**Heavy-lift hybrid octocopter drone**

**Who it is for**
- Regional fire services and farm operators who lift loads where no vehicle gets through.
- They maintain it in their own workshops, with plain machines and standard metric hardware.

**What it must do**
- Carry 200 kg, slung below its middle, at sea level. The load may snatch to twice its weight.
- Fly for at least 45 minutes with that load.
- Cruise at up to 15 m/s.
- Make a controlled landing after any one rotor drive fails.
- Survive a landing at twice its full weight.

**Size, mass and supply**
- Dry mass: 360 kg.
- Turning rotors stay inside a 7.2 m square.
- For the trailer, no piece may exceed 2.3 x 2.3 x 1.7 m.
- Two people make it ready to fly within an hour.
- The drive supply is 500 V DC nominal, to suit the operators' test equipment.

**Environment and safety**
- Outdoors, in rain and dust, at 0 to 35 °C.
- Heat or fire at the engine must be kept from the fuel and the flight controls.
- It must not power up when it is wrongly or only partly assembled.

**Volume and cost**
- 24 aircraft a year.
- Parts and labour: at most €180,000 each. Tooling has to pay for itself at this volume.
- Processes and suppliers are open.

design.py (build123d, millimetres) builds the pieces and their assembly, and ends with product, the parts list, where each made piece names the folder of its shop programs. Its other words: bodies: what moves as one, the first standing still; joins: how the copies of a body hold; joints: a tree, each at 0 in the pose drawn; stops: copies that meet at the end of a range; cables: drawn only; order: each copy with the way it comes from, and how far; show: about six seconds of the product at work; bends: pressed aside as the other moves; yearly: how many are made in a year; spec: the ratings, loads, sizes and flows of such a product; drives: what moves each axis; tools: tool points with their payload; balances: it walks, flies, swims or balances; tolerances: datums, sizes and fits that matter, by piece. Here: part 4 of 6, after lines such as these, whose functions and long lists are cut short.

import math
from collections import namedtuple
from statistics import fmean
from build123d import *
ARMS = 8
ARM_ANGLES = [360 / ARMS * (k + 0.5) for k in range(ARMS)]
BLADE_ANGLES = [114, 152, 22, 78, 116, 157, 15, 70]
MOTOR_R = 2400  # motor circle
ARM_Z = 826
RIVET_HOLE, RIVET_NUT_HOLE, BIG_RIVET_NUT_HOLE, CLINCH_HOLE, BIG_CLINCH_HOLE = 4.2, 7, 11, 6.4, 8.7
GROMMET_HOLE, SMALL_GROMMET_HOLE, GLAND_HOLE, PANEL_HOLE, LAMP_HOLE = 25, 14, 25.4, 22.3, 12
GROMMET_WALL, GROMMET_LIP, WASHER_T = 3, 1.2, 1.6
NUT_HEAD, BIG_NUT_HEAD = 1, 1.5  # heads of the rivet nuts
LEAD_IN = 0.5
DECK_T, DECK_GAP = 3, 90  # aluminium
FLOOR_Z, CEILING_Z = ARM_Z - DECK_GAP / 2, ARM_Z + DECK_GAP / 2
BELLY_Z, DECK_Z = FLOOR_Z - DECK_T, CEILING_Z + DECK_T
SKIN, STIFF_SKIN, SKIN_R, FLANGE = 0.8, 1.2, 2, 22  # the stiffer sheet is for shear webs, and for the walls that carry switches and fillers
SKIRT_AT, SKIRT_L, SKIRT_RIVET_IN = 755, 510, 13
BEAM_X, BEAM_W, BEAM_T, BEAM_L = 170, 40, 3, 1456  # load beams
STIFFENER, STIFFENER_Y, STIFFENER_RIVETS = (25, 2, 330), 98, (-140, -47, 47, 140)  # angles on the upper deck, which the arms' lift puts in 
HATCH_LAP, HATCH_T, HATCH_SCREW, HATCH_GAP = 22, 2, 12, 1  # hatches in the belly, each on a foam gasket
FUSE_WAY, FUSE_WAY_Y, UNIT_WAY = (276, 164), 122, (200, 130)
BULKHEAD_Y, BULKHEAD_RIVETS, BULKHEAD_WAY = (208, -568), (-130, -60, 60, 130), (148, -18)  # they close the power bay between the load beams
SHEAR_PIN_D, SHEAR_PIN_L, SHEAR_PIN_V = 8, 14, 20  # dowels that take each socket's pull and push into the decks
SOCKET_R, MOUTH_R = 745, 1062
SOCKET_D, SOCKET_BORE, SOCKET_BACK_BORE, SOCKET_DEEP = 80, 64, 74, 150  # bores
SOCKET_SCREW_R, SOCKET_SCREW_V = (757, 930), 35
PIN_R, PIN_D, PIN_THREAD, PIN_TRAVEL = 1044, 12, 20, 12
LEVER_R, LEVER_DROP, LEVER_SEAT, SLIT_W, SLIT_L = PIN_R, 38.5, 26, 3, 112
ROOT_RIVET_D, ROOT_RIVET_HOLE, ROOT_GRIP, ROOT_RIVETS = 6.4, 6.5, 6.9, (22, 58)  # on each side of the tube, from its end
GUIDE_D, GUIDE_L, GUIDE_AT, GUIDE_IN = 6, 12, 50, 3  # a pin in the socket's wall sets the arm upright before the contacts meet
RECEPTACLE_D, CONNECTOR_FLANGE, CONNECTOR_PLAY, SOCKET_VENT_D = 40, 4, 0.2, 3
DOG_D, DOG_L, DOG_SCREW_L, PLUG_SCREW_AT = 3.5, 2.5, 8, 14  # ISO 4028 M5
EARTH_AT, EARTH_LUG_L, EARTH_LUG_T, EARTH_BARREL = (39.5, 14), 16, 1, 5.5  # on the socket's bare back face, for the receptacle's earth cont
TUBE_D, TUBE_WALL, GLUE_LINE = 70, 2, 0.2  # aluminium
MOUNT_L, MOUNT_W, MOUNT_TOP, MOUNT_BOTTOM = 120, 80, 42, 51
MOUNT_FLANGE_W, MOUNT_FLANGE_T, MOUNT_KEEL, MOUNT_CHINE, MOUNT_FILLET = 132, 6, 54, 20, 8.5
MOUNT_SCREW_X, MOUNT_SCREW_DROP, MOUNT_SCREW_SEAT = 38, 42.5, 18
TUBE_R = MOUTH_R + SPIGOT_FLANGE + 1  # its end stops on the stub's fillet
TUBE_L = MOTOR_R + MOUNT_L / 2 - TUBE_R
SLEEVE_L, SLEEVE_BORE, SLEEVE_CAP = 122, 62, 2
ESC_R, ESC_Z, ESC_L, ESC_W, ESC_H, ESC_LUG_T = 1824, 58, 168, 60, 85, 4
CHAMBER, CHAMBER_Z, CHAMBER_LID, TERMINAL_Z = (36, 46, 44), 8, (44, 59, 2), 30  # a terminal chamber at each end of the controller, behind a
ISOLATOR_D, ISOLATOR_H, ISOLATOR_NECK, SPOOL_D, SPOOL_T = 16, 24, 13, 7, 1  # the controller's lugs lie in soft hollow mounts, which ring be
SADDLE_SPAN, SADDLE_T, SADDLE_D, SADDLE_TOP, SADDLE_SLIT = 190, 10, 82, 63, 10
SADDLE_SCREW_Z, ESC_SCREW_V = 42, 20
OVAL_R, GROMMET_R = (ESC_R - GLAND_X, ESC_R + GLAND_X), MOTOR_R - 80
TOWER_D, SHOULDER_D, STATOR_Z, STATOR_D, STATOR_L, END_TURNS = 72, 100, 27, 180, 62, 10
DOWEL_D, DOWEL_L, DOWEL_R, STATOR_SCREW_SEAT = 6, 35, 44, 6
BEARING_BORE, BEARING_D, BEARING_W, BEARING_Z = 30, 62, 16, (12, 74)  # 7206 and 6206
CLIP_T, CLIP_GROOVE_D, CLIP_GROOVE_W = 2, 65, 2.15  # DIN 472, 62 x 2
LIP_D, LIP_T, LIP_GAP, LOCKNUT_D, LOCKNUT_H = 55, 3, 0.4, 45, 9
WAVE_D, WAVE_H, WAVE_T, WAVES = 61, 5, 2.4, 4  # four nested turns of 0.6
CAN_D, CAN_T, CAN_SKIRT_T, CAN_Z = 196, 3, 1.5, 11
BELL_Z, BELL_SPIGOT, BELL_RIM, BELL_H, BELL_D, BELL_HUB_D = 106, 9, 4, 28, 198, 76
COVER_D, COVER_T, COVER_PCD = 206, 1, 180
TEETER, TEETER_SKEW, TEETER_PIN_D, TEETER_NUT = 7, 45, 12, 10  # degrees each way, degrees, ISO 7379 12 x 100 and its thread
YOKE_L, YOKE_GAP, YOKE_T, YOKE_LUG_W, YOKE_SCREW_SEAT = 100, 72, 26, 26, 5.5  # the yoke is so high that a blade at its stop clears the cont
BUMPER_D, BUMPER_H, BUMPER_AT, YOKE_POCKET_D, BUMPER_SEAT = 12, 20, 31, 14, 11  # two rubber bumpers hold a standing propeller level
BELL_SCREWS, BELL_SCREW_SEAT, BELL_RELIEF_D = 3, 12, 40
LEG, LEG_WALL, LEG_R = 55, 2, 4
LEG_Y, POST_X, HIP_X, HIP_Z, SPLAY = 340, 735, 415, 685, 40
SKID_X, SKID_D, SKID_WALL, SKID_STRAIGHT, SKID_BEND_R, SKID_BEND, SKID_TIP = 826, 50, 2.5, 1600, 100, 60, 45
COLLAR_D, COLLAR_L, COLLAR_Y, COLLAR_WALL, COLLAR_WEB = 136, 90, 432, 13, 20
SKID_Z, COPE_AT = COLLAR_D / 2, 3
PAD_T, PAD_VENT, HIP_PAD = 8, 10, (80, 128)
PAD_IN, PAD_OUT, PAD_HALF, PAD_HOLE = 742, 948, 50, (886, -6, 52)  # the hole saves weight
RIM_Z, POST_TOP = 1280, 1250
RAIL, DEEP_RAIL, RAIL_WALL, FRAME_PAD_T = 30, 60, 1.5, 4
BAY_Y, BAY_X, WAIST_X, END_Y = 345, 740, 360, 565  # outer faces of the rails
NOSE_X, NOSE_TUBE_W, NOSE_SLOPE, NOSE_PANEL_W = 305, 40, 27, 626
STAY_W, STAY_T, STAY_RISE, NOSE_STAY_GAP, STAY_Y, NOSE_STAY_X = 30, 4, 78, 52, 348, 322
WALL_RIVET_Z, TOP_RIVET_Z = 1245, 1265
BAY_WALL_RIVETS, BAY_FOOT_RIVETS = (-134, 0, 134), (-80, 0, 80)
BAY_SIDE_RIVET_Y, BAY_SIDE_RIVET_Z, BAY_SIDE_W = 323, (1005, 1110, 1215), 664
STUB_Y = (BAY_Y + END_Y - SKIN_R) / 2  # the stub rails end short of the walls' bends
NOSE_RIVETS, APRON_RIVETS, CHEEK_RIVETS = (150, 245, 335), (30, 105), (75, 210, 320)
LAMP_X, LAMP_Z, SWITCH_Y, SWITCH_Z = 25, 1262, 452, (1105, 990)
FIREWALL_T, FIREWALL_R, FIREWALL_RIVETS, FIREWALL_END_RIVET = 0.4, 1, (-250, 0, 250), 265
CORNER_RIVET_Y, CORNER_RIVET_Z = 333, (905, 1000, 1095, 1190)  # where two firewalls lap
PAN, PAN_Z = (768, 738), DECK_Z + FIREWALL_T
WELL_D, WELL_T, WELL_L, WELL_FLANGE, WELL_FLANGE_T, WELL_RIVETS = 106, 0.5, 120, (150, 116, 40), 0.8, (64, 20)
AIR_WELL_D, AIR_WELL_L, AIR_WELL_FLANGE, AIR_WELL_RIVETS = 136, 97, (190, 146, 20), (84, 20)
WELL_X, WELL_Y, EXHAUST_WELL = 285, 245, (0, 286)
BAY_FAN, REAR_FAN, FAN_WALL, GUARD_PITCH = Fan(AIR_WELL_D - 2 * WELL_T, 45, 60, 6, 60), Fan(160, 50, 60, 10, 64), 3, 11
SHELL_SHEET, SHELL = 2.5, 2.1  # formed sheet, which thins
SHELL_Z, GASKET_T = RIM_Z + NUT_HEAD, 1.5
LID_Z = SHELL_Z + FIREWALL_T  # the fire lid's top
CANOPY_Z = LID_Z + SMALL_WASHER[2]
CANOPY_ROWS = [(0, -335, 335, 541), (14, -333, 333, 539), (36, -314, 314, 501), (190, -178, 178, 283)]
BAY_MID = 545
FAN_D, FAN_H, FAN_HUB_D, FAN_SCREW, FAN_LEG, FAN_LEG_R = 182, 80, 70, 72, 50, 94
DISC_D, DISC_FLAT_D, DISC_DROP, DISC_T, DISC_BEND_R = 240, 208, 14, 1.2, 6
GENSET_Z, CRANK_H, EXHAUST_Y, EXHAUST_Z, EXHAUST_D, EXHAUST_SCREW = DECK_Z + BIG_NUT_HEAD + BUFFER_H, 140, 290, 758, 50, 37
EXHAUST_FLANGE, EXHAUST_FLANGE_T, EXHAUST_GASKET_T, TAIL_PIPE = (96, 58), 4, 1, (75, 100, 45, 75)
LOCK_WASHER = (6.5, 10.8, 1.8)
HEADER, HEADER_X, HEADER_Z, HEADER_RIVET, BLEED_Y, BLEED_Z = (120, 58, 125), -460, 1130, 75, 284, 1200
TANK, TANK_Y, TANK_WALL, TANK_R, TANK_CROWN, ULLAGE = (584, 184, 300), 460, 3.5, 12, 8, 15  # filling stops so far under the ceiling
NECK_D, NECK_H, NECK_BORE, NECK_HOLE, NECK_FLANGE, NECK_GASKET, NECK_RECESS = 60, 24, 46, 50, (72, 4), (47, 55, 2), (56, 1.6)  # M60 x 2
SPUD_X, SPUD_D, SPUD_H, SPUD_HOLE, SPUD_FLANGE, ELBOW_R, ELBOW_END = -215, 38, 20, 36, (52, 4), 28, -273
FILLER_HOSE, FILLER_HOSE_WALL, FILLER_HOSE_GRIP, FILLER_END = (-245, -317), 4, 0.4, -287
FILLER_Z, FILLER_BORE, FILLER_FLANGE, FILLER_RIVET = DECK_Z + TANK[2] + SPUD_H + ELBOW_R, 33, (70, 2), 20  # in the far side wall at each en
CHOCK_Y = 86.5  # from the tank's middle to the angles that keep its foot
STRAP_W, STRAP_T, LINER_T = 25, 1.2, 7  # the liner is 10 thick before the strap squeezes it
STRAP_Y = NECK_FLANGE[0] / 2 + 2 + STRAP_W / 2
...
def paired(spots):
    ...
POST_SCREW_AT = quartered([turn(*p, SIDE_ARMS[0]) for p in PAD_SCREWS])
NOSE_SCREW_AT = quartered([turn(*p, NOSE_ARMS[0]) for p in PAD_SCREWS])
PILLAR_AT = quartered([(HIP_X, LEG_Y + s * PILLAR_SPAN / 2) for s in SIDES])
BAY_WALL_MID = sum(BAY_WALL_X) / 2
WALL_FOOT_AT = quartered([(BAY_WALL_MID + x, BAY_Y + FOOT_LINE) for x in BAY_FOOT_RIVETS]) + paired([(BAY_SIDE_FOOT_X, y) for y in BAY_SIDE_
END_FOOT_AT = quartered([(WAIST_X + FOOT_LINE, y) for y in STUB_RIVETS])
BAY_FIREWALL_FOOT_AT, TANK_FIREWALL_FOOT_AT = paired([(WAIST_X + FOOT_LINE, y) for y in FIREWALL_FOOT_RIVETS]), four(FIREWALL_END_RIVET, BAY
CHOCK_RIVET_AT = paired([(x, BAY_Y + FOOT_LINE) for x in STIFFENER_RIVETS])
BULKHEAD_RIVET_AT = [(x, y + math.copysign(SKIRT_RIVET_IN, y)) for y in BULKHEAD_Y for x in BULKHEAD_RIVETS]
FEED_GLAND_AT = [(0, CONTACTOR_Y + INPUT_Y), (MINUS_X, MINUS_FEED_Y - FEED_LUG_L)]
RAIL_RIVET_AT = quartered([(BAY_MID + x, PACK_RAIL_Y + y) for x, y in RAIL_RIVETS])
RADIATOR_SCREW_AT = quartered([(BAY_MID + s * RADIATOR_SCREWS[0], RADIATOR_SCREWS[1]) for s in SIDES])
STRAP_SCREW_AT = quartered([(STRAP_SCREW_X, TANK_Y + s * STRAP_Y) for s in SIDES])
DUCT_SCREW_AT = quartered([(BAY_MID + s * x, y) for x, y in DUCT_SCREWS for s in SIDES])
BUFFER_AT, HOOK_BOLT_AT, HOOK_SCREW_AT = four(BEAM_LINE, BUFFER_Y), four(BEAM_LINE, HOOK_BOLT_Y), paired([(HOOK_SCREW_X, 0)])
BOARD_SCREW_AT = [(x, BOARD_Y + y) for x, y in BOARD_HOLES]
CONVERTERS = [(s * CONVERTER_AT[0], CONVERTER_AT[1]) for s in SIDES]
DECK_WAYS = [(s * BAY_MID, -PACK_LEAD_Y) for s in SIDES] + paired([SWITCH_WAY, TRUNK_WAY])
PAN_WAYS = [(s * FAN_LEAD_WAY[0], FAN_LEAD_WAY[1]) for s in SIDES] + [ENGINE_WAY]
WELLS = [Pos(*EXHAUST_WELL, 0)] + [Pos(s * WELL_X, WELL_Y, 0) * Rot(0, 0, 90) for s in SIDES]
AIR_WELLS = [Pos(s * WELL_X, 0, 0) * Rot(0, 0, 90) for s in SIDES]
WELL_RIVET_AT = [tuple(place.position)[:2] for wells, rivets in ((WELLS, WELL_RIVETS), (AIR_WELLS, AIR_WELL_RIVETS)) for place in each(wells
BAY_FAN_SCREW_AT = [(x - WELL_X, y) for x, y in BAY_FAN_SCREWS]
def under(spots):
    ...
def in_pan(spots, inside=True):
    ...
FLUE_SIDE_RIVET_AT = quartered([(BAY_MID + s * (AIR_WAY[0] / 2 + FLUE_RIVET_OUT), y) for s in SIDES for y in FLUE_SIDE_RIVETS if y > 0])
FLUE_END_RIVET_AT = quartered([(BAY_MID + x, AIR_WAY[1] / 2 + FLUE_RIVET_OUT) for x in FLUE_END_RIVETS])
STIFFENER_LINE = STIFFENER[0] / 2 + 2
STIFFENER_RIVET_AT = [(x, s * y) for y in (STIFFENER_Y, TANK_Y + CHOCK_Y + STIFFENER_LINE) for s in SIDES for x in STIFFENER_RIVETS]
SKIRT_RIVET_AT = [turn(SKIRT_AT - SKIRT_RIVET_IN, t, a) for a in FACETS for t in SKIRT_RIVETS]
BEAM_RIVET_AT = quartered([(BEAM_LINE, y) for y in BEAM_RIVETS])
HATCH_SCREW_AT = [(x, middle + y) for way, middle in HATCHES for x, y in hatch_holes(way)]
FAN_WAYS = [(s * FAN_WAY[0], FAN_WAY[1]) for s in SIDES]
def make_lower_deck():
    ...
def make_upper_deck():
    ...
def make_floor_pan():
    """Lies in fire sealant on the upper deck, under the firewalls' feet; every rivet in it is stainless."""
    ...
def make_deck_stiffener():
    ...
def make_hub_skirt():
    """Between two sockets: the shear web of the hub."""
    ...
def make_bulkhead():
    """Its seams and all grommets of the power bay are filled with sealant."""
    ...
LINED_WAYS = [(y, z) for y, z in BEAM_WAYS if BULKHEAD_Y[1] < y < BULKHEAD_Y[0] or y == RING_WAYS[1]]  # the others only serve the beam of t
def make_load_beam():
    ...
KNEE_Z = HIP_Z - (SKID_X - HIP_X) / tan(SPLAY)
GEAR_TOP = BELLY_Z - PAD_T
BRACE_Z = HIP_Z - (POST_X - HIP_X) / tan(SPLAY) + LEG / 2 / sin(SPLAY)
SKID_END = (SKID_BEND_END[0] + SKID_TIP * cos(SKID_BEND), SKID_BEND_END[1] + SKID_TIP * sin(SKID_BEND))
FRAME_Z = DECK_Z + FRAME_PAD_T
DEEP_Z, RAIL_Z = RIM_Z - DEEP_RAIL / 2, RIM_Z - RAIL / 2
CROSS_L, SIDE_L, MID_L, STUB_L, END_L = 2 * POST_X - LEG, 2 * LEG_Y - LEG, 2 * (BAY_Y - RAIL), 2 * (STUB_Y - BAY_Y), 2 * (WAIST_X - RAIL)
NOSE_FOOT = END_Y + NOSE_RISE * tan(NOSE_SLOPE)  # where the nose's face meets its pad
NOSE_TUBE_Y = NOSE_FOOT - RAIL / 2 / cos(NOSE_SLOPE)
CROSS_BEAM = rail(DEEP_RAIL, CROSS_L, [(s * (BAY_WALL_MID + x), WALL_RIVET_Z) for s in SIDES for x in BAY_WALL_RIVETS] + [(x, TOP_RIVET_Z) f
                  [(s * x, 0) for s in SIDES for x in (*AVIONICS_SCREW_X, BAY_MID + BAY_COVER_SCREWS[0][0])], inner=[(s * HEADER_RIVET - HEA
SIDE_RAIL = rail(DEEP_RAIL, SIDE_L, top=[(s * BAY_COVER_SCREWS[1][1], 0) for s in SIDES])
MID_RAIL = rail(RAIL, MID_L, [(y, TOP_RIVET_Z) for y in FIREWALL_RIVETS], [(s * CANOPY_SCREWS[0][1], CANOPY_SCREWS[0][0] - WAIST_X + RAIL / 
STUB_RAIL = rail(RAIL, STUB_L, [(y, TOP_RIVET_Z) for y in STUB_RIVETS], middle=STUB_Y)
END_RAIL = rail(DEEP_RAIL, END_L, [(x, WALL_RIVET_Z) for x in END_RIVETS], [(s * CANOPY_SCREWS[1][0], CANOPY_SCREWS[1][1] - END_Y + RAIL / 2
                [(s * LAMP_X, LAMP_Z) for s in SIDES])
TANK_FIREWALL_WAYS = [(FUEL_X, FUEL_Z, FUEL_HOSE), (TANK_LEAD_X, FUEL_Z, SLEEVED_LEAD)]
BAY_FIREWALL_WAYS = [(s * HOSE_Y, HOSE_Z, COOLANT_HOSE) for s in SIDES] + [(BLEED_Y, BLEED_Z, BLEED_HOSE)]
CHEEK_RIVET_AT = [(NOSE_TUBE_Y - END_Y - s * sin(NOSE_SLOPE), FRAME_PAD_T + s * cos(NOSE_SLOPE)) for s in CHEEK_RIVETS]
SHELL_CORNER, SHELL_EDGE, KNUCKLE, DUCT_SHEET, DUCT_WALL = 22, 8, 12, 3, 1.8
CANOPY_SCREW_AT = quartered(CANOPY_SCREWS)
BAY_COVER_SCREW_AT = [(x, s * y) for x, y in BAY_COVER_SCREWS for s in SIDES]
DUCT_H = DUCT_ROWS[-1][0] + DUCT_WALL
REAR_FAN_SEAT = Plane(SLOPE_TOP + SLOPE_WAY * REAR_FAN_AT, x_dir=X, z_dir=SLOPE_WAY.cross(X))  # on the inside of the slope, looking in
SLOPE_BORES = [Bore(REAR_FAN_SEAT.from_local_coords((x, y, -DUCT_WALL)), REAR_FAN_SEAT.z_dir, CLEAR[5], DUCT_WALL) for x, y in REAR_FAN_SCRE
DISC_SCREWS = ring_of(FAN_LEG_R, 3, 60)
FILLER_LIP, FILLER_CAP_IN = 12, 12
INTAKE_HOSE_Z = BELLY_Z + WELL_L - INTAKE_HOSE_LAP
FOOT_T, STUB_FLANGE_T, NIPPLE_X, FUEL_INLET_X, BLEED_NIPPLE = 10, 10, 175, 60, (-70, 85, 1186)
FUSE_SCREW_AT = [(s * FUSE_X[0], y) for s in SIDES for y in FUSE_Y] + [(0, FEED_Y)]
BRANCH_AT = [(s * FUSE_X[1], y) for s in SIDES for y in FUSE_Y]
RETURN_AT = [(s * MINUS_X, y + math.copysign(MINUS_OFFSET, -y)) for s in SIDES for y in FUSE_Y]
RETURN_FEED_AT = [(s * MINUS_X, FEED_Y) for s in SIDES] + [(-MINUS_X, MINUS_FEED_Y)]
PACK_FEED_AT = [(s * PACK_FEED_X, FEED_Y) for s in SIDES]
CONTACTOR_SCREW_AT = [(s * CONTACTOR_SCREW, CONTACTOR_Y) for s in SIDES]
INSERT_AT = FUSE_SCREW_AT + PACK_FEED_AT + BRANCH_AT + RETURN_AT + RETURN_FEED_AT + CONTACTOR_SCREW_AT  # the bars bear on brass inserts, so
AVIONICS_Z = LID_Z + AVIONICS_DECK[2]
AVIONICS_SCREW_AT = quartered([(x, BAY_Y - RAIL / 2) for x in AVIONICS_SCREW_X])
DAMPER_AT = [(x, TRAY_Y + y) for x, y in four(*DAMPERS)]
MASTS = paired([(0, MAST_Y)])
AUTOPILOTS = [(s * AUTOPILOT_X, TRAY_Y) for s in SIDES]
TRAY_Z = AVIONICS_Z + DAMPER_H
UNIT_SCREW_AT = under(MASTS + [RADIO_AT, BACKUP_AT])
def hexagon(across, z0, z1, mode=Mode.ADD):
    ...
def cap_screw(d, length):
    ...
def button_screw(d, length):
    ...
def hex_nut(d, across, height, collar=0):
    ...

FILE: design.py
def blind_rivet(grip, d=4):
    k = d / 4
    tail, head = [(0, -4), (4.3, -4), (5.8, -1.6), (5.8, 0), (4, 0)], [(4, 0), (8.4, 0), (8.4, 0.6), (5, 1.5), (2.4, 1.7), (2.4, 0.6), (0, 0.6)]
    return turned([(k * across, k * z - grip) for across, z in tail] + [(k * across, k * z) for across, z in head])


def rivet_nut(d, body, head, height, length, thread):
    return turned([(d, -length), (body, -length), (body, 0), (head, 0), (head, height), (d + 0.6, height), (d + 0.6, thread - length), (d, thread - length)])


def clinch_nut(d, shank, body, height):
    return turned([(d, -0.9), (shank, -0.9), (shank, 0), (body, 0), (body, height), (d, height)])


def grommet(hole, t, blind=False):
    """Its lower lip folds through the hole; those for thin sheet have a thinner one."""
    bore, lip = 0 if blind else hole - 2 * GROMMET_WALL, hole + (2 * GROMMET_WALL if hole >= GROMMET_HOLE else 2)
    foot = -t - (2 if t > STIFF_SKIN else GROMMET_LIP)
    return turned([(bore, 2), (lip, 2), (lip, 0), (hole, 0), (hole, -t), (lip, -t), (lip, foot), (bore, foot)])


def firewall_grommet(d, blind=False):
    return grommet(d + 2 * GROMMET_WALL, FIREWALL_T, blind)


def standoff(d, across, length, stud=0):
    with BuildPart() as post:
        hexagon(across, 0, length)
        if stud:
            rod((0, 0, 0), -Z, d, stud)
        rod((0, 0, length), -Z, d, min(12, length - 3) if stud else length, Mode.SUBTRACT)
    return post.part


def buffer_plate(d, thread, t, stud=0, deep=0):
    """One steel end of a rubber buffer, with a stud or a closed bush."""
    if stud:
        return turned([(0, -stud), (thread - 1, -stud), (thread, LEAD_IN - stud), (thread, 0), (d - 0.6, 0), (d - 0.6, t), (0, t)])
    return turned([(thread, 0), (d - 0.6, 0), (d - 0.6, t), (1.5 * thread, t), (1.5 * thread, deep + 1), (0, deep + 1), (0, deep), (thread, deep)])


def buffer_rubber(d, h, thread, t, low, high):
    with BuildPart() as rubber:
        rod((0, 0, t), Z, d, h - 2 * t)
        drill([Bore((0, 0, z), way, 1.5 * thread, deep + 1) for z, way, deep in ((0, Z, low), (h, -Z, high)) if deep])
    return rubber.part


def make_post_cap():
    with BuildPart() as cap:
        extrude(window(0, 0, LEG, LEG, LEG_R), 4)
        extrude(window(0, 0, LEG - 2 * RAIL_WALL, LEG - 2 * RAIL_WALL, LEG_R - RAIL_WALL), -17)
        extrude(window(0, 0, LEG - 8, LEG - 8, 2), -17, mode=Mode.SUBTRACT)
    return cap.part


def make_skid_cap():
    bore = SKID_D - 2 * SKID_WALL - GLUE_LINE
    return turned([(bore - 4, -17), (bore, -17), (bore, 0), (SKID_D, 0), (SKID_D, 5, 2), (0, 5), (0, 0), (bore - 4, 0)])


# ================================================================ where every copy stands
def on_arms(*places):
    return each(ARM_AT, places)


def along(middle, out, tube):
    """A rail about its middle, with its outer face toward out."""
    way = Z.cross(out)
    return at(Vector(middle) - way * (tube.length / 2), way, Z)


def pads(angle, z, t):
    """The pads of one side: the second is the first turned over."""
    return [Rot(0, 0, angle) * Pos(PAD_IN, 0, z), Rot(0, 0, -angle) * at((PAD_IN, 0, z + t), -Z, X)]


def heads(places, bores, proud=0):
    """Fasteners in the mouths of these holes, standing proud by what they clamp."""
    return each(places, [at(Vector(b.at) - b.way * proud, -b.way) for b in bores])


def holes_of(tube, d):
    return [b for b in tube.bores if b.d == d]


MOTOR_AT = on_arms(Pos(MOTOR_R, 0, MOUNT_TOP))
PIN_AT = (PIN_R, -DECK_GAP / 2, 0)
HANDS = [-1, 1] * (ARMS // 2)  # +1 turns anticlockwise, seen from above
SPIN_AT = [place * Rot(0, 0, blade - arm + teeter_angle(hand)) for place, blade, arm, hand in zip(MOTOR_AT, BLADE_ANGLES, ARM_ANGLES, HANDS)]  # x lies along the teeter pin
CONNECTOR_AT = [place * Rot(180 * (hand > 0), 0, 0) for place, hand in zip(ARM_AT, HANDS)]
COVER_Z = BELL_Z + BELL_H
ROTOR_Z = COVER_Z + COVER_T
YOKE_AT = each(SPIN_AT, [Pos(0, 0, ROTOR_Z)])
PROPELLER_AT = [place * Pos(0, 0, HUB_Z) * Rot(0, 0, -teeter_angle(hand)) for place, hand in zip(YOKE_AT, HANDS)]
ISOLATOR_AT = on_arms(*[Pos(ESC_R + x, y, SADDLE_TOP) for x, y in four(SADDLE_SPAN / 2, ESC_SCREW_V)])
EARTH_WAY = (7.5, 2.7)  # where its lead enters the receptacle
SOCKET_LUG = at((SOCKET_R, *EARTH_AT), -X, (0, EARTH_WAY[0] - EARTH_AT[0], EARTH_WAY[1] - EARTH_AT[1]))
SADDLE_AT = on_arms(*[at((ESC_R + s * SADDLE_SPAN / 2 - SADDLE_T / 2, 0, 0), X, Y) for s in SIDES])
NOSE_PAD_SCREW_AT = quartered([turn(*p, NOSE_ARMS[0]) for p in NOSE_PAD_SCREWS])
LEG_YS = [s * LEG_Y for s in SIDES]
CROSS_AT = twice(along((0, BAY_Y - RAIL / 2, DEEP_Z), Y, CROSS_BEAM))
SIDE_AT = twice(along((BAY_X - RAIL / 2, 0, DEEP_Z), X, SIDE_RAIL))
MID_AT = twice(along((WAIST_X - RAIL / 2, 0, RAIL_Z), X, MID_RAIL))
STUB_AT = twice(*[along((WAIST_X - RAIL / 2, s * STUB_Y, RAIL_Z), X, STUB_RAIL) for s in SIDES])
END_AT = twice(along((0, END_Y - RAIL / 2, DEEP_Z), Y, END_RAIL))
NOSE_UP, NOSE_OUT = Vector(0, -sin(NOSE_SLOPE), cos(NOSE_SLOPE)), Vector(0, cos(NOSE_SLOPE), sin(NOSE_SLOPE))
NOSE_AT = twice(at((0, NOSE_TUBE_Y, FRAME_Z), NOSE_OUT, -X) * Pos(0, 0, RAIL / 2))
CHEEK_X = NOSE_X + NOSE_TUBE_W / 2
BAY_WALL_AT = twice(*[Pos(s * BAY_WALL_MID, BAY_Y, DECK_Z) for s in SIDES])
TANK_WALL_AT, BAY_FIREWALL_AT = twice(Pos(0, BAY_Y, DECK_Z)), twice(Pos(WAIST_X, 0, DECK_Z) * Rot(0, 0, -90))
SWITCH_AT = [twice(at((WAIST_X + STIFF_SKIN, SWITCH_Y, z), X, Y)) for z in SWITCH_Z]
LAMP_AT = twice(*[at((s * LAMP_X, END_Y + STIFF_SKIN, LAMP_Z), Y) for s in SIDES])
BUFFER_Z, FAN_Z = DECK_Z + BIG_NUT_HEAD, BELLY_Z - DUCT_H
FAN_AT = twice(Pos(BAY_MID, 0, FAN_Z))
DUCT_AT = [at((s * BAY_MID, 0, BELLY_Z), -Z, X) for s in SIDES]
REAR_FAN_PLACES, BAY_FAN_Z = each(DUCT_AT, [REAR_FAN_SEAT.location]), PAN_Z + WELL_FLANGE_T
DISC_Z = -FAN_H - FAN_LEG - DISC_T
PACK_AT = [Pos(s * BAY_MID, 0, PACK_Z) for s in SIDES]
HOOK_Z = BELLY_Z - HOOK_BEAM[2]
HATCH_TOP = BELLY_Z - HATCH_GAP
BOARD_Z, HATCH_Z = HATCH_TOP + BOARD_LIFT, HATCH_TOP - HATCH_T
BULKHEAD_AT = [Pos(0, y, ARM_Z) * Rot(0, 0, -math.copysign(90, y)) for y in BULKHEAD_Y]
REAR_HOLES, FRONT_HOLES = ([place * at((0, s * BULKHEAD_WAY[0], BULKHEAD_WAY[1]), X) for s in SIDES] for place in BULKHEAD_AT)
GEAR_SCREW_AT, FRAME_SCREW_AT = POST_SCREW_AT + PILLAR_AT, POST_SCREW_AT + NOSE_PAD_SCREW_AT
FILLER_AT = twice(at((-WAIST_X - STIFF_SKIN, TANK_Y, FILLER_Z), -X, Y))
TANK_TOP = DECK_Z + TANK[2]
TANK_HEAD_Z = TANK_TOP + NECK_H
FLANGE_Z = EXHAUST_Z - EXHAUST_GASKET_T - EXHAUST_FLANGE_T
EXHAUST_SCREW_AT = [(s * EXHAUST_SCREW, EXHAUST_Y) for s in SIDES]
STRAP_AT = twice(*[Pos(0, TANK_Y + s * STRAP_Y, DECK_Z) for s in SIDES])
FLUE_AT = twice(Pos(BAY_MID, 0, CEILING_Z))
BOX = [at((0, 0, BOX_Z), -Z, -X)]  # the busbar plate hangs face down
BRANCH_LUGS = each(BOX, [Pos(x, y, TERMINAL_H) * Rot(0, 0, 0 if x > 0 else 180) for x, y in BRANCH_AT])
RETURN_LUGS = each(BOX, [at((x, y, BAR_T), Z, (math.copysign(BEAM_X, x) - x, 0.8 * (way - y), 0)) for (x, y), (_, way) in zip(RETURN_AT, BRANCH_AT)])
*PACK_LUGS, GENERATOR_LUG = each(BOX, [at((x, y, BAR_T), Z, way) for (x, y), way in zip(RETURN_FEED_AT, ((1, -1, 0), (-1, -1, 0), (0, -1, 0)))])
MONITOR_LUG = at((BOX_POSTS[0], -BOX_POSTS[1], BOX_Z), -Z, X)  # ties the insulation monitor to the hub, through the plate's foot
PACK_PLUS_LUGS = each(BOX, [at((x, y, BAR_T), Z, (x, -0.3 * abs(x), 0)) for x, y in PACK_FEED_AT])


def in_firewall(walls, ways):
    return each(walls, [at((x, FIREWALL_T, z - DECK_Z), Y) for x, z, _ in ways])

WHERE = {
    # arm joints
    "Arm socket": on_arms(Pos(SOCKET_R, 0, 0)),
    "Guide pin": on_arms(at((SPIGOT_R + GUIDE_AT, GUIDE_IN - SOCKET_BORE / 2, 0), -Y)),
    "Arm receptacle": each(CONNECTOR_AT, [Pos(MOUTH_R - SOCKET_DEEP, 0, 0)]),
    "Receptacle screw, thread lock": on_arms(at((SOCKET_R + RECEPTACLE_SCREW_X, -RECEPTACLE_BODY_D / 2, 0), -Y)),
    "Socket earth lug": on_arms(SOCKET_LUG),
    "Earth screw, nylon patch": on_arms(SOCKET_LUG * Pos(0, 0, EARTH_LUG_T)),
    "Pin housing": on_arms(at(PIN_AT, -Y, X)),
    "Arm pin": on_arms(at(PIN_AT, -Y, X)),
    "Clamp lever": on_arms(at((LEVER_R, -LEVER_SEAT, -LEVER_DROP), -Y, -X)),
    # arms
    "Arm tube": on_arms(Pos(TUBE_R, 0, 0)),
    "Arm spigot": on_arms(Pos(SPIGOT_R, 0, 0)),
    "Root rivet": heads(on_arms(Pos(TUBE_R, 0, 0)), root_holes(0, TUBE_D, TUBE_WALL)),
    "Spigot seal": on_arms(at((SPIGOT_R - CONNECTOR_FLANGE, 0, 0), -X)),
    "Arm plug": each(CONNECTOR_AT, [Pos(SPIGOT_R, 0, 0)]),
    "Plug screw, thread lock": on_arms(at((SPIGOT_R + PLUG_SCREW_AT, PLUG_BODY_D / 2, 0), Y)),
    "Crush sleeve": on_arms(Pos(TUBE_R + TUBE_L - SLEEVE_L, 0, 0)),
    "Tube edging": on_arms(*[Pos(r, 0, 0) for r in OVAL_R]),
    "Tube grommet": on_arms(Pos(GROMMET_R, 0, 0)),
    "Controller saddle": SADDLE_AT,
    "Saddle screw, thread lock": heads(SADDLE_AT, SADDLE_BORES[2:3]),
    "Motor controller": on_arms(Pos(ESC_R, 0, ESC_Z)),
    "Controller lid": on_arms(*[at((r, -ESC_W / 2, ESC_Z + CHAMBER_Z + CHAMBER[2] / 2), -Y, X) for r in OVAL_R]),
    "Isolator spool": ISOLATOR_AT,
    "Isolator rubber": ISOLATOR_AT,
    "Controller screw, thread lock": each(ISOLATOR_AT, [Pos(0, 0, ISOLATOR_H)]),
    "Motor mount": on_arms(Pos(MOTOR_R, 0, 0)),
    "Mount screw, thread lock": on_arms(*[at((MOTOR_R + s * MOUNT_SCREW_X, -MOUNT_SCREW_SEAT, -MOUNT_SCREW_DROP), -Y) for s in SIDES]),
    "Cross bolt": on_arms(at((MOTOR_R, -MOUNT_W / 2, 0), -Y)),
    "Cross bolt nut": on_arms(at((MOTOR_R, MOUNT_W / 2, 0), Y)),
    "Motor screw, thread lock": each(MOTOR_AT, beneath(MOTOR_SCREWS, -MOUNT_FLANGE_T)),
    # motors
    "Motor base": MOTOR_AT,
    "Stator dowel": each(MOTOR_AT, [Pos(DOWEL_R, 0, LEAD_IN)]),
    "Stator core": each(MOTOR_AT, [Pos(0, 0, STATOR_Z)]),
    "Stator screw, thread lock": each(MOTOR_AT, beneath(STATOR_SCREWS, STATOR_SCREW_SEAT)),
    "Stator winding": each(MOTOR_AT, [Pos(0, 0, STATOR_Z)]),
    "Lift bearing outer ring": each(MOTOR_AT, [Pos(0, 0, BEARING_Z[0])]),
    "Lift bearing inner ring": each(SPIN_AT, [Pos(0, 0, BEARING_Z[0])]),
    "Top bearing outer ring": each(MOTOR_AT, [Pos(0, 0, BEARING_Z[1])]),
    "Top bearing inner ring": each(SPIN_AT, [Pos(0, 0, BEARING_Z[1])]),
    "Wave spring": each(MOTOR_AT, [Pos(0, 0, BEARING_Z[1] - WAVE_H)]),
    "Outer spacer": each(MOTOR_AT, [Pos(0, 0, CLIP_Z[0] + CLIP_T)]),
    "Inner spacer": each(SPIN_AT, [Pos(0, 0, BEARING_Z[0] + BEARING_W)]),
    "Circlip": each(MOTOR_AT, [Pos(0, 0, z) for z in CLIP_Z]),
    "Motor shaft": SPIN_AT,
    "Shaft locknut": each(SPIN_AT, [Pos(0, 0, BEARING_Z[0] - LOCKNUT_H)]),
    "Motor bell": each(SPIN_AT, [Pos(0, 0, BELL_Z)]),
    "Magnet ring": each(SPIN_AT, [Pos(0, 0, CAN_Z)]),
    "Ring screw, thread lock": heads(each(SPIN_AT, [Pos(0, 0, CAN_Z)]), RING_HOLES),
    "Bell screw, thread lock": each(SPIN_AT, on_top(BELL_SCREW_AT, BELL_Z + BELL_SCREW_SEAT)),
    "Bell cover": each(SPIN_AT, [Pos(0, 0, COVER_Z)]),
    "Bell cover screw, thread lock": each(SPIN_AT, on_top(COVER_SCREWS, ROTOR_Z)),
    "Clockwise propeller": PROPELLER_AT[0::2],
    "Anticlockwise propeller": PROPELLER_AT[1::2],
    "Teeter yoke": YOKE_AT,
    "Hub screw, thread lock": each(YOKE_AT, on_top(ROTOR_SCREWS, YOKE_SCREW_SEAT)),
    "Teeter bumper": each(YOKE_AT, on_top(ring_of(BUMPER_AT, 2, 90), BUMPER_SEAT)),
    "Teeter pin": each(YOKE_AT, [at((YOKE_L / 2, 0, TEETER_Z), X)]),
    "Teeter nut": each(YOKE_AT, [at((-YOKE_L / 2, 0, TEETER_Z), -X)]),
    # hub
    "Lower deck": [Pos(0, 0, BELLY_Z)],
    "Upper deck": [Pos(0, 0, CEILING_Z)],
    "Shear pin": on_arms(*[at((SOCKET_SCREW_R[1], s * SHEAR_PIN_V, side * (DECK_GAP / 2 + DECK_T)), -side * Z) for side in SIDES for s in SIDES]),
    "Hub skirt": [Rot(0, 0, a) * Pos(SKIRT_AT, 0, ARM_Z) for a in FACETS],
    "Load beam": twice(Pos(BEAM_X, 0, ARM_Z)),
    "Bulkhead": BULKHEAD_AT,
    "Bulkhead rivet": beneath(BULKHEAD_RIVET_AT, BELLY_Z) + on_top(in_pan(BULKHEAD_RIVET_AT, False), DECK_Z),
    "Bulkhead grommet": REAR_HOLES,
    "Vent plug": FRONT_HOLES,
    "Deck stiffener": twice(at((0, STIFFENER_Y - STIFFENER_LINE, PAN_Z), X, Y)) + twice(at((0, TANK_Y + CHOCK_Y, DECK_Z), X, Y)) + twice(at((0, TANK_Y - CHOCK_Y, PAN_Z + FIREWALL_T), -X, -Y)),
    "Stiffener rivet": on_top(in_pan(STIFFENER_RIVET_AT, False), DECK_Z + STIFFENER[1]),
    "Chock rivet": on_top(CHOCK_RIVET_AT, PAN_Z + FIREWALL_T + STIFFENER[1]),
    "Floor pan": [Pos(0, 0, DECK_Z)],
    "Pan stiffener rivet": on_top(in_pan(STIFFENER_RIVET_AT), PAN_Z + STIFFENER[1]),
    "Pan beam rivet": on_top(in_pan(BEAM_RIVET_AT), PAN_Z),
    "Pan bulkhead rivet": on_top(in_pan(BULKHEAD_RIVET_AT), PAN_Z),
    "Pan grommet": on_top(PAN_WAYS, PAN_Z),
    "Well": each(WELLS, [Pos(0, 0, BELLY_Z)]),
    "Well flange": each(WELLS, [Pos(0, 0, PAN_Z)]),
    "Air well": each(AIR_WELLS, [Pos(0, 0, BAY_FAN_Z - AIR_WELL_L)]),
    "Air well flange": each(AIR_WELLS, [Pos(0, 0, PAN_Z)]),
    "Well rivet": on_top(WELL_RIVET_AT, PAN_Z + WELL_FLANGE_T),
    "Flue side": each(FLUE_AT, twice(Pos(AIR_WAY[0] / 2, 0, 0))),
    "Flue end": each(FLUE_AT, twice(Rot(0, 0, 90) * Pos(AIR_WAY[1] / 2, 0, 0))),
    "Flue rivet": on_top(FLUE_SIDE_RIVET_AT + FLUE_END_RIVET_AT, DECK_Z),
    "Fuse hatch": twice(Pos(0, FUSE_WAY_Y, HATCH_Z)),
    "Board hatch": [Pos(0, BOARD_Y, HATCH_Z)],
    "Converter hatch": [Pos(0, CONVERTER_AT[1], HATCH_Z)],
    "Fuse hatch gasket": twice(Pos(0, FUSE_WAY_Y, HATCH_TOP)),
    "Unit hatch gasket": on_top([(0, BOARD_Y), (0, CONVERTER_AT[1])], HATCH_TOP),
    "Hatch screw, nylon patch": beneath(HATCH_SCREW_AT, HATCH_Z),
    "Deck pillar": on_top(PILLAR_AT, FLOOR_Z),
    "Lower deck screw, thread lock": beneath(NOSE_SCREW_AT, BELLY_Z),
    "Upper deck screw, thread lock": on_top([p for p in NOSE_SCREW_AT if p not in NOSE_PAD_SCREW_AT] + PILLAR_AT, DECK_Z),
    "Gear washer": beneath(GEAR_SCREW_AT, GEAR_TOP),
    "Gear screw, thread lock": beneath(GEAR_SCREW_AT, GEAR_TOP - WASHER_T),
    "Frame washer": on_top(FRAME_SCREW_AT, FRAME_Z),
    "Frame screw, thread lock": on_top(FRAME_SCREW_AT, FRAME_Z + WASHER_T),
    "Skirt rivet": beneath(SKIRT_RIVET_AT, BELLY_Z) + on_top(SKIRT_RIVET_AT, DECK_Z),
    "Beam rivet": beneath(BEAM_RIVET_AT, BELLY_Z) + on_top(in_pan(BEAM_RIVET_AT, False), DECK_Z),
    "Lower deck nut": on_top(DUCT_SCREW_AT + HATCH_SCREW_AT, FLOOR_Z),
    "Upper deck nut": beneath(RADIATOR_SCREW_AT + STRAP_SCREW_AT + BAY_FAN_SCREW_AT, CEILING_Z) + on_top(four(*BOX_POSTS), DECK_Z),
    "Beam grommet": [at((s * (BEAM_X + BEAM_T), y, ARM_Z + z), s * X) for s in SIDES for y, z in LINED_WAYS],
    "Deck grommet": on_top(BELLY_WAYS, FLOOR_Z) + on_top(DECK_WAYS, DECK_Z),
    "Small deck grommet": on_top(FAN_WAYS, FLOOR_Z) + on_top(paired([VENT_WAY]), DECK_Z),
    "Feed gland": on_top(FEED_GLAND_AT, PAN_Z),
    "Gland nut": beneath(FEED_GLAND_AT, CEILING_Z),
    "Hook beam": [at((-HOOK_BEAM[0] / 2, 0, BELLY_Z - HOOK_BEAM[2] / 2), X, Z)],
    "Hook beam spacer": on_top(HOOK_SCREW_AT + HOOK_BOLT_AT, HOOK_Z + HOOK_BEAM[3]),
    "Hook beam bolt": beneath(HOOK_BOLT_AT, HOOK_Z),
    "Hook beam nut": on_top(HOOK_BOLT_AT, FLOOR_Z + BEAM_T),
    "Cargo hook": [Pos(0, 0, HOOK_Z)],
    "Hook screw, thread lock": on_top(HOOK_SCREW_AT, FLOOR_Z),
    # landing gear
    "Hip pad": twice(*[Pos(HIP_X, y, GEAR_TOP) for y in LEG_YS]),
    "Brace pad": twice(*pads(SIDE_ARMS[0], GEAR_TOP, PAD_T)),
    "Leg head": twice(*[Pos(HIP_X, y, HIP_Z) for y in LEG_YS]),
    "Leg": twice(*[Pos(SKID_X, y, KNEE_Z) * Rot(0, -SPLAY, 0) for y in LEG_YS]),
    "Leg foot": twice(*[Pos(SKID_X, y, SKID_Z + COPE_AT) for y in LEG_YS]),
    "Leg brace": twice(*[Pos(POST_X, y, BRACE_Z) for y in LEG_YS]),
    "Skid": twice(Pos(SKID_X, 0, SKID_Z)),
    "Skid collar": twice(*[at((SKID_X, s * COLLAR_Y, SKID_Z), Y) for s in SIDES]),
    "Skid cap": twice(*[at((SKID_X, s * SKID_END[0], SKID_Z + SKID_END[1]), (0, s * cos(SKID_BEND), sin(SKID_BEND))) for s in SIDES]),
    # body frame
    "Post pad": twice(*pads(SIDE_ARMS[0], DECK_Z, FRAME_PAD_T)),
    "Nose pad": twice(*pads(NOSE_ARMS[0], DECK_Z, FRAME_PAD_T)),
    "Left post": twice(Pos(POST_X, LEG_Y, FRAME_Z)),
    "Right post": twice(Pos(POST_X, -LEG_Y, FRAME_Z)),
    "Post cap": on_top(four(POST_X, LEG_Y), POST_TOP),
    "Cross beam": CROSS_AT,
    "Side rail": SIDE_AT,
    "Mid rail": MID_AT,
    "Stub rail": STUB_AT,
    "End rail": END_AT,
    "Nose tube": twice(*[at((s * NOSE_X, NOSE_TUBE_Y, FRAME_Z), NOSE_UP, NOSE_OUT) for s in SIDES]),
    "Side stay": twice(*[at((POST_X + LEG / 2, s * STAY_Y + STAY_T / 2, FRAME_Z), -Y, X) for s in SIDES]),
    "Nose stay": twice(*[at((s * NOSE_STAY_X - STAY_T / 2, NOSE_FOOT, FRAME_Z), X, Y) for s in SIDES]),
    "Rail nut": [p for places, tube in ((CROSS_AT, CROSS_BEAM), (SIDE_AT, SIDE_RAIL), (MID_AT, MID_RAIL), (END_AT, END_RAIL)) for p in heads(places, holes_of(tube, RIVET_NUT_HOLE))],
    # walls
    "Bay wall": BAY_WALL_AT[2:],
    "Rear bay wall": BAY_WALL_AT[:2],
    "Bay side": twice(Pos(POST_X + LEG / 2, 0, DECK_Z)),
    "End wall": twice(Pos(0, END_Y, DECK_Z)),
    "Nose panel": NOSE_AT,
    "Nose apron": NOSE_AT,
    "Nose cheek": twice(*[at((x, END_Y, DECK_Z), X, Y) for x in (CHEEK_X, -CHEEK_X - SKIN)]),
    "Tank firewall": TANK_WALL_AT,
    "Bay firewall": BAY_FIREWALL_AT,
    "Wall rivet": each(BAY_WALL_AT, [at((x, SKIN, WALL_RIVET_Z - DECK_Z), Y) for x in BAY_WALL_RIVETS]),
    "End wall rivet": heads(END_AT, holes_of(END_RAIL, RIVET_HOLE), STIFF_SKIN) + heads(STUB_AT, holes_of(STUB_RAIL, RIVET_HOLE), STIFF_SKIN),
    "Post rivet": twice(*[at((POST_X + LEG / 2 + SKIN, s * BAY_SIDE_RIVET_Y, z), X) for s in SIDES for z in BAY_SIDE_RIVET_Z])
    + each(NOSE_AT, on_top([(s * NOSE_X, y) for s in SIDES for y in APRON_RIVETS + NOSE_RIVETS], SKIN))
    + twice(*[at((s * (CHEEK_X + SKIN), END_Y + y, DECK_Z + z), s * X) for s in SIDES for y, z in CHEEK_RIVET_AT]),
    "Wall foot rivet": on_top(WALL_FOOT_AT, DECK_Z + SKIN),
    "End foot rivet": on_top(END_FOOT_AT, DECK_Z + STIFF_SKIN),
    "Firewall rivet": each(TANK_WALL_AT + BAY_FIREWALL_AT, [at((x, FIREWALL_T, TOP_RIVET_Z - DECK_Z), Y) for x in FIREWALL_RIVETS]),
    "Firewall foot rivet": on_top(BAY_FIREWALL_FOOT_AT + TANK_FIREWALL_FOOT_AT, PAN_Z + FIREWALL_T),
    "Corner rivet": each(BAY_FIREWALL_AT, [at((s * CORNER_RIVET_Y, FIREWALL_T, z - DECK_Z), Y) for s in SIDES for z in CORNER_RIVET_Z]),
    "Coolant grommet": in_firewall(BAY_FIREWALL_AT, BAY_FIREWALL_WAYS[:2]),
    "Fuel grommet": in_firewall(TANK_WALL_AT, TANK_FIREWALL_WAYS[:1]),
    "Firewall grommet": in_firewall(TANK_WALL_AT, TANK_FIREWALL_WAYS[1:]) + in_firewall(BAY_FIREWALL_AT[1:], BAY_FIREWALL_WAYS[2:]),
    "Firewall plug": in_firewall(BAY_FIREWALL_AT[:1], BAY_FIREWALL_WAYS[2:]),
    # covers
    "Canopy": [Pos(0, 0, CANOPY_Z)],
    "Canopy pane": [Pos(0, 0, CANOPY_Z + CANOPY_ROWS[-1][0] + SHELL)],
    "Canopy gasket": [Pos(0, 0, LID_Z)],
    "Canopy washer": on_top(CANOPY_SCREW_AT, LID_Z),
    "Bay cover": twice(Pos(BAY_MID, 0, SHELL_Z)),
    "Cover screw, nylon patch": on_top(CANOPY_SCREW_AT, CANOPY_Z + SHELL) + on_top(paired([(BAY_MID + x, y) for x, y in BAY_COVER_SCREW_AT]), SHELL_Z + SHELL),
    # power plant
    "Buffer nut": on_top(BUFFER_AT, DECK_Z),
    "Engine buffer foot": on_top(BUFFER_AT, BUFFER_Z),
    "Engine buffer rubber": on_top(BUFFER_AT, BUFFER_Z),
    "Engine buffer top": beneath(BUFFER_AT, GENSET_Z),
    "Engine": [Pos(0, 0, GENSET_Z)],
    "Generator": [Pos(0, 0, GENSET_Z)],
    "Engine screw, thread lock": on_top(BUFFER_AT, GENSET_Z + FOOT_T),
    "Intake hose": [Pos(WELL_X, WELL_Y, INTAKE_HOSE_Z)],
    "Engine bay fan": [Pos(-WELL_X, 0, BAY_FAN_Z)],
    "Bay fan screw, thread lock": on_top(BAY_FAN_SCREW_AT, BAY_FAN_Z + BAY_FAN.flange),
    "Exhaust gasket": [Pos(0, EXHAUST_Y, EXHAUST_Z - EXHAUST_GASKET_T)],
    "Exhaust flange": [Pos(0, EXHAUST_Y, FLANGE_Z)],
    "Tail pipe": [Pos(0, EXHAUST_Y, FLANGE_Z)],

    "Exhaust lock washer": beneath(EXHAUST_SCREW_AT, FLANGE_Z),
    "Exhaust screw": beneath(EXHAUST_SCREW_AT, FLANGE_Z - LOCK_WASHER[2]),
    "Fuel tank": twice(Pos(0, TANK_Y, DECK_Z)),
    "Tank neck": twice(Pos(0, TANK_Y, TANK_TOP)),
    "Neck gasket": twice(Pos(0, TANK_Y, TANK_HEAD_Z - NECK_RECESS[1])),
    "Tank head": twice(Pos(0, TANK_Y, TANK_HEAD_Z)),
    "Filler spud": twice(Pos(SPUD_X, TANK_Y, TANK_TOP)),
    "Filler hose": twice(at((FILLER_HOSE[0], TANK_Y, FILLER_Z), -X)),
    "Filler neck": FILLER_AT,
    "Filler rivet": each(FILLER_AT, on_top(four(FILLER_RIVET, FILLER_RIVET), FILLER_FLANGE[1])),
    "Filler cap": each(FILLER_AT, [Pos(0, 0, FILLER_LIP)]),
    "Flame arrester": on_top(paired([VENT_OUTLET]), BELLY_Z),
    "Arrester nut": on_top(paired([VENT_OUTLET]), FLOOR_Z),
    "Tank strap": STRAP_AT,
    "Strap liner": STRAP_AT,
    "Strap screw, thread lock": on_top(STRAP_SCREW_AT, DECK_Z + STRAP_T),
    "Radiator": twice(Pos(BAY_MID, 0, DECK_Z)),
    "Radiator screw, thread lock": on_top(RADIATOR_SCREW_AT, DECK_Z + RADIATOR[2]),
    "Header tank": [Pos(HEADER_X, MID_L / 2, HEADER_Z)],
    "Header rivet": [at((HEADER_X + s * HEADER_RIVET, MID_L / 2 - 2, WALL_RIVET_Z), -Y) for s in SIDES],
    "Air duct": DUCT_AT,
    "Duct screw, nylon patch": beneath(DUCT_SCREW_AT, BELLY_Z - DUCT_WALL),
    "Cooling fan": FAN_AT,
    "Fan screw, nylon patch": each(FAN_AT, on_top(four(FAN_SCREW, FAN_SCREW), DUCT_WALL)),
    "Rear cooling fan": REAR_FAN_PLACES,
    "Rear fan screw, nylon patch": heads(DUCT_AT, SLOPE_BORES),
    "Splash disc": each(FAN_AT, beneath([(0, 0)], DISC_Z)),
    "Disc screw, thread lock": each(FAN_AT, beneath(DISC_SCREWS, DISC_Z)),
    "Pack rail": each(PACK_AT, twice(Pos(0, PACK_RAIL_Y, DECK_Z - PACK_Z))),
    "Pack rail nut": each(PACK_AT, twice(*beneath([(s * PACK_SCREWS[0], PACK_SCREWS[1]) for s in SIDES], -PACK_RAIL_T))),
    "Pack rail rivet": on_top(RAIL_RIVET_AT, DECK_Z + PACK_RAIL_T),
    "Battery pack": PACK_AT,
    "Pack screw, thread lock": each(PACK_AT, on_top(four(*PACK_SCREWS), PACK_FOOT)),
    # power distribution
    "Busbar plate foot": beneath(four(*BOX_POSTS), CEILING_Z),
    "Busbar guard": each(BOX, [Pos(0, 0, -BOX_PLATE[2] - GUARD_T)]),
    "Busbar plate": each(BOX, [Pos(0, 0, -BOX_PLATE[2])]),
    "Monitor earth lug": [MONITOR_LUG],
    "Busbar plate screw, nylon patch": beneath(four(*BOX_POSTS)[:3], BOX_Z) + [MONITOR_LUG * Pos(0, 0, EARTH_LUG_T)],
    "Terminal insert": each(BOX, on_top(INSERT_AT, -BOX_PLATE[2])),
    "Plus busbar": BOX,
    "Minus busbar": BOX,
    "Branch fuse": each(BOX, twice(*[Pos(FUSE_X[0], y, 0) for y in FUSE_Y])),
    "Main contactor": each(BOX, [Pos(0, CONTACTOR_Y, 0)]),
    "Cable lug": BRANCH_LUGS + RETURN_LUGS + PACK_LUGS + PACK_PLUS_LUGS,
    "Generator lug": [GENERATOR_LUG],
    "Terminal screw, nylon patch": each(BOX, on_top(FUSE_SCREW_AT + CONTACTOR_SCREW_AT, BAR_T + BLADE_T)) + each(RETURN_LUGS + PACK_LUGS + PACK_PLUS_LUGS, [Pos(0, 0, LUG_T)])
    + [GENERATOR_LUG * Pos(0, 0, FEED_LUG_T)],
    "Fuse screw, nylon patch": each(BRANCH_LUGS, [Pos(0, 0, LUG_T)]),
    "Converter": on_top(CONVERTERS, HATCH_TOP),
    "Converter screw, thread lock": beneath(under(CONVERTERS), HATCH_Z),
    "Board standoff": on_top(BOARD_SCREW_AT, HATCH_TOP),
    "Standoff screw, thread lock": beneath(BOARD_SCREW_AT, HATCH_Z),
    "Hub board": [Pos(0, BOARD_Y, BOARD_Z)],
    "Board screw, thread lock": on_top(BOARD_SCREW_AT, BOARD_Z + BOARD[2]),
    # avionics and controls
    "Height radar": beneath([(0, RADAR_Y)], BELLY_Z),
    "Radar screw, nylon patch": on_top(under([(0, RADAR_Y)]), FLOOR_Z),
    "Lid seal": [Pos(0, 0, RIM_Z)],
    "Fire lid": [Pos(0, 0, SHELL_Z)],
    "Avionics deck": [Pos(0, 0, LID_Z)],
    "Avionics deck screw, thread lock": on_top(AVIONICS_SCREW_AT, AVIONICS_Z),
    "Heat blanket": [Pos(0, 0, SHELL_Z - BLANKET[2])],
    "Trunk grommet": on_top(paired([LID_WAY]), LID_Z),
    "Damper rubber": on_top(DAMPER_AT, AVIONICS_Z),
    "Damper end": on_top(DAMPER_AT, AVIONICS_Z) + beneath(DAMPER_AT, TRAY_Z),
    "Damper screw, thread lock": beneath(DAMPER_AT, SHELL_Z) + on_top(DAMPER_AT, TRAY_Z + TRAY[2]),
    "Sensor tray": [Pos(0, TRAY_Y, TRAY_Z)],
    "Autopilot": on_top(AUTOPILOTS, TRAY_Z + TRAY[2]),
    "Autopilot screw, thread lock": beneath(under(AUTOPILOTS), TRAY_Z),
    "Radio": on_top([RADIO_AT], AVIONICS_Z),
    "Backup battery": on_top([BACKUP_AT], AVIONICS_Z),
    "Satellite antenna": on_top(MASTS, AVIONICS_Z),
    "Unit screw, nylon patch": beneath(UNIT_SCREW_AT, SHELL_Z),
    "Status lamp": LAMP_AT,
    "Lamp nut": each(LAMP_AT, beneath([(0, 0)], -STIFF_SKIN - RAIL)),
    "Stop button body": SWITCH_AT[0][:1],
    "Stop button head": SWITCH_AT[0][:1],
    "Stop button contacts": SWITCH_AT[0][:1],
    "Key switch": SWITCH_AT[0][1:],
    "Key switch contacts": SWITCH_AT[0][1:],
    "Service socket": SWITCH_AT[1],
    "Panel nut": each(SWITCH_AT[0] + SWITCH_AT[1], beneath([(0, 0)], -STIFF_SKIN)),
}


def placed(piece, name):
    return [place * piece for place in WHERE[name]]


if __name__ == "__main__":
    assembly = Compound(children=[
        *placed(make_arm_socket(), "Arm socket"),  # Arm socket
        *placed(turned(sleeve(0, GUIDE_D, GUIDE_L)), "Guide pin"),  # Guide pin
        *placed(make_arm_receptacle(), "Arm receptacle"),  # Arm receptacle
        *placed(make_connector_screw(), "Receptacle screw, thread lock"),  # Receptacle screw, thread lock
        *placed(make_earth_lug(), "Socket earth lug"),  # Socket earth lug
        *placed(cap_screw(5, 8), "Earth screw, nylon patch"),  # Earth screw, nylon patch
        *placed(make_pin_housing(), "Pin housing"),  # Pin housing
        *placed(make_arm_pin(), "Arm pin"),  # Arm pin
        *placed(make_clamp_lever(), "Clamp lever"),  # Clamp lever
        *placed(make_arm_tube(), "Arm tube"),  # Arm tube
        *placed(make_arm_spigot(), "Arm spigot"),  # Arm spigot
        *placed(blind_rivet(ROOT_GRIP, ROOT_RIVET_D), "Root rivet"),  # Root rivet
        *placed(make_spigot_seal(), "Spigot seal"),  # Spigot seal
        *placed(make_arm_plug(), "Arm plug"),  # Arm plug
        *placed(make_connector_screw(), "Plug screw, thread lock"),  # Plug screw, thread lock
        *placed(make_crush_sleeve(), "Crush sleeve"),  # Crush sleeve
        *placed(make_tube_edging(), "Tube edging"),  # Tube edging
        *placed(make_tube_grommet(), "Tube grommet"),  # Tube grommet
        *placed(make_controller_saddle(), "Controller saddle"),  # Controller saddle
        *placed(cap_screw(5, 55), "Saddle screw, thread lock"),  # Saddle screw, thread lock
        *placed(make_motor_controller(), "Motor controller"),  # Motor controller
        *placed(make_controller_lid(), "Controller lid"),  # Controller lid
        *placed(make_isolator_spool(), "Isolator spool"),  # Isolator spool
        *placed(make_isolator_rubber(), "Isolator rubber"),  # Isolator rubber
        *placed(cap_screw(5, 35), "Controller screw, thread lock"),  # Controller screw, thread lock
        *placed(make_motor_mount(), "Motor mount"),  # Motor mount
        *placed(cap_screw(6, 30), "Mount screw, thread lock"),  # Mount screw, thread lock
        *placed(cap_screw(8, 100), "Cross bolt"),  # Cross bolt
        *placed(hex_nut(8, 13, 6.8, 2.4), "Cross bolt nut"),  # Cross bolt nut
        *placed(cap_screw(8, 16), "Motor screw, thread lock"),  # Motor screw, thread lock
        *placed(make_motor_base(), "Motor base"),  # Motor base
        *placed(turned(sleeve(0, DOWEL_D, DOWEL_L)), "Stator dowel"),  # Stator dowel
        *placed(make_stator_core(), "Stator core"),  # Stator core
        *placed(cap_screw(5, 30), "Stator screw, thread lock"),  # Stator screw, thread lock
        *placed(make_stator_winding(), "Stator winding"),  # Stator winding
        *placed(make_outer_ring(), "Lift bearing outer ring"),  # Lift bearing outer ring
        *placed(make_inner_ring(), "Lift bearing inner ring"),  # Lift bearing inner ring
        *placed(make_outer_ring(), "Top bearing outer ring"),  # Top bearing outer ring
        *placed(make_inner_ring(), "Top bearing inner ring"),  # Top bearing inner ring
        *placed(make_wave_spring(), "Wave spring"),  # Wave spring
        *placed(make_outer_spacer(), "Outer spacer"),  # Outer spacer
        *placed(make_inner_spacer(), "Inner spacer"),  # Inner spacer
        *placed(make_circlip(), "Circlip"),  # Circlip
        *placed(make_motor_shaft(), "Motor shaft"),  # Motor shaft
        *placed(make_locknut(), "Shaft locknut"),  # Shaft locknut
        *placed(make_motor_bell(), "Motor bell"),  # Motor bell
        *placed(make_magnet_ring(), "Magnet ring"),  # Magnet ring
        *placed(button_screw(4, 12), "Ring screw, thread lock"),  # Ring screw, thread lock
        *placed(cap_screw(5, 20), "Bell screw, thread lock"),  # Bell screw, thread lock
        *placed(make_bell_cover(), "Bell cover"),  # Bell cover
        *placed(button_screw(4, 10), "Bell cover screw, thread lock"),  # Bell cover screw, thread lock
        *placed(make_clockwise_rotor(), "Clockwise propeller"),  # Clockwise propeller
        *placed(make_anticlockwise_rotor(), "Anticlockwise propeller"),  # Anticlockwise propeller
        *placed(make_teeter_yoke(), "Teeter yoke"),  # Teeter yoke
        *placed(cap_screw(8, 45), "Hub screw, thread lock"),  # Hub screw, thread lock
        *placed(turned(sleeve(0, BUMPER_D, BUMPER_H)), "Teeter bumper"),  # Teeter bumper
        *placed(make_teeter_pin(), "Teeter pin"),  # Teeter pin
        *placed(hex_nut(TEETER_NUT, 16, 8.4, 3), "Teeter nut"),  # Teeter nut
        *placed(make_lower_deck(), "Lower deck"),  # Lower deck
        *placed(make_upper_deck(), "Upper deck"),  # Upper deck
        *placed(turned(sleeve(0, SHEAR_PIN_D, SHEAR_PIN_L)), "Shear pin"),  # Shear pin
        *placed(make_hub_skirt(), "Hub skirt"),  # Hub skirt
        *placed(make_load_beam(), "Load beam"),  # Load beam
        *placed(make_bulkhead(), "Bulkhead"),  # Bulkhead
        *placed(blind_rivet(DECK_T + STIFF_SKIN), "Bulkhead rivet"),  # Bulkhead rivet
        *placed(grommet(GROMMET_HOLE, STIFF_SKIN), "Bulkhead grommet"),  # Bulkhead grommet
        *placed(grommet(GROMMET_HOLE, STIFF_SKIN, blind=True), "Vent plug"),  # Vent plug
        *placed(make_deck_stiffener(), "Deck stiffener"),  # Deck stiffener
        *placed(blind_rivet(DECK_T + STIFFENER[1]), "Stiffener rivet"),  # Stiffener rivet
        *placed(blind_rivet(DECK_T + 2 * FIREWALL_T + STIFFENER[1]), "Chock rivet"),  # Chock rivet
        *placed(make_floor_pan(), "Floor pan"),  # Floor pan
        *placed(blind_rivet(DECK_T + FIREWALL_T + STIFFENER[1]), "Pan stiffener rivet"),  # Pan stiffener rivet
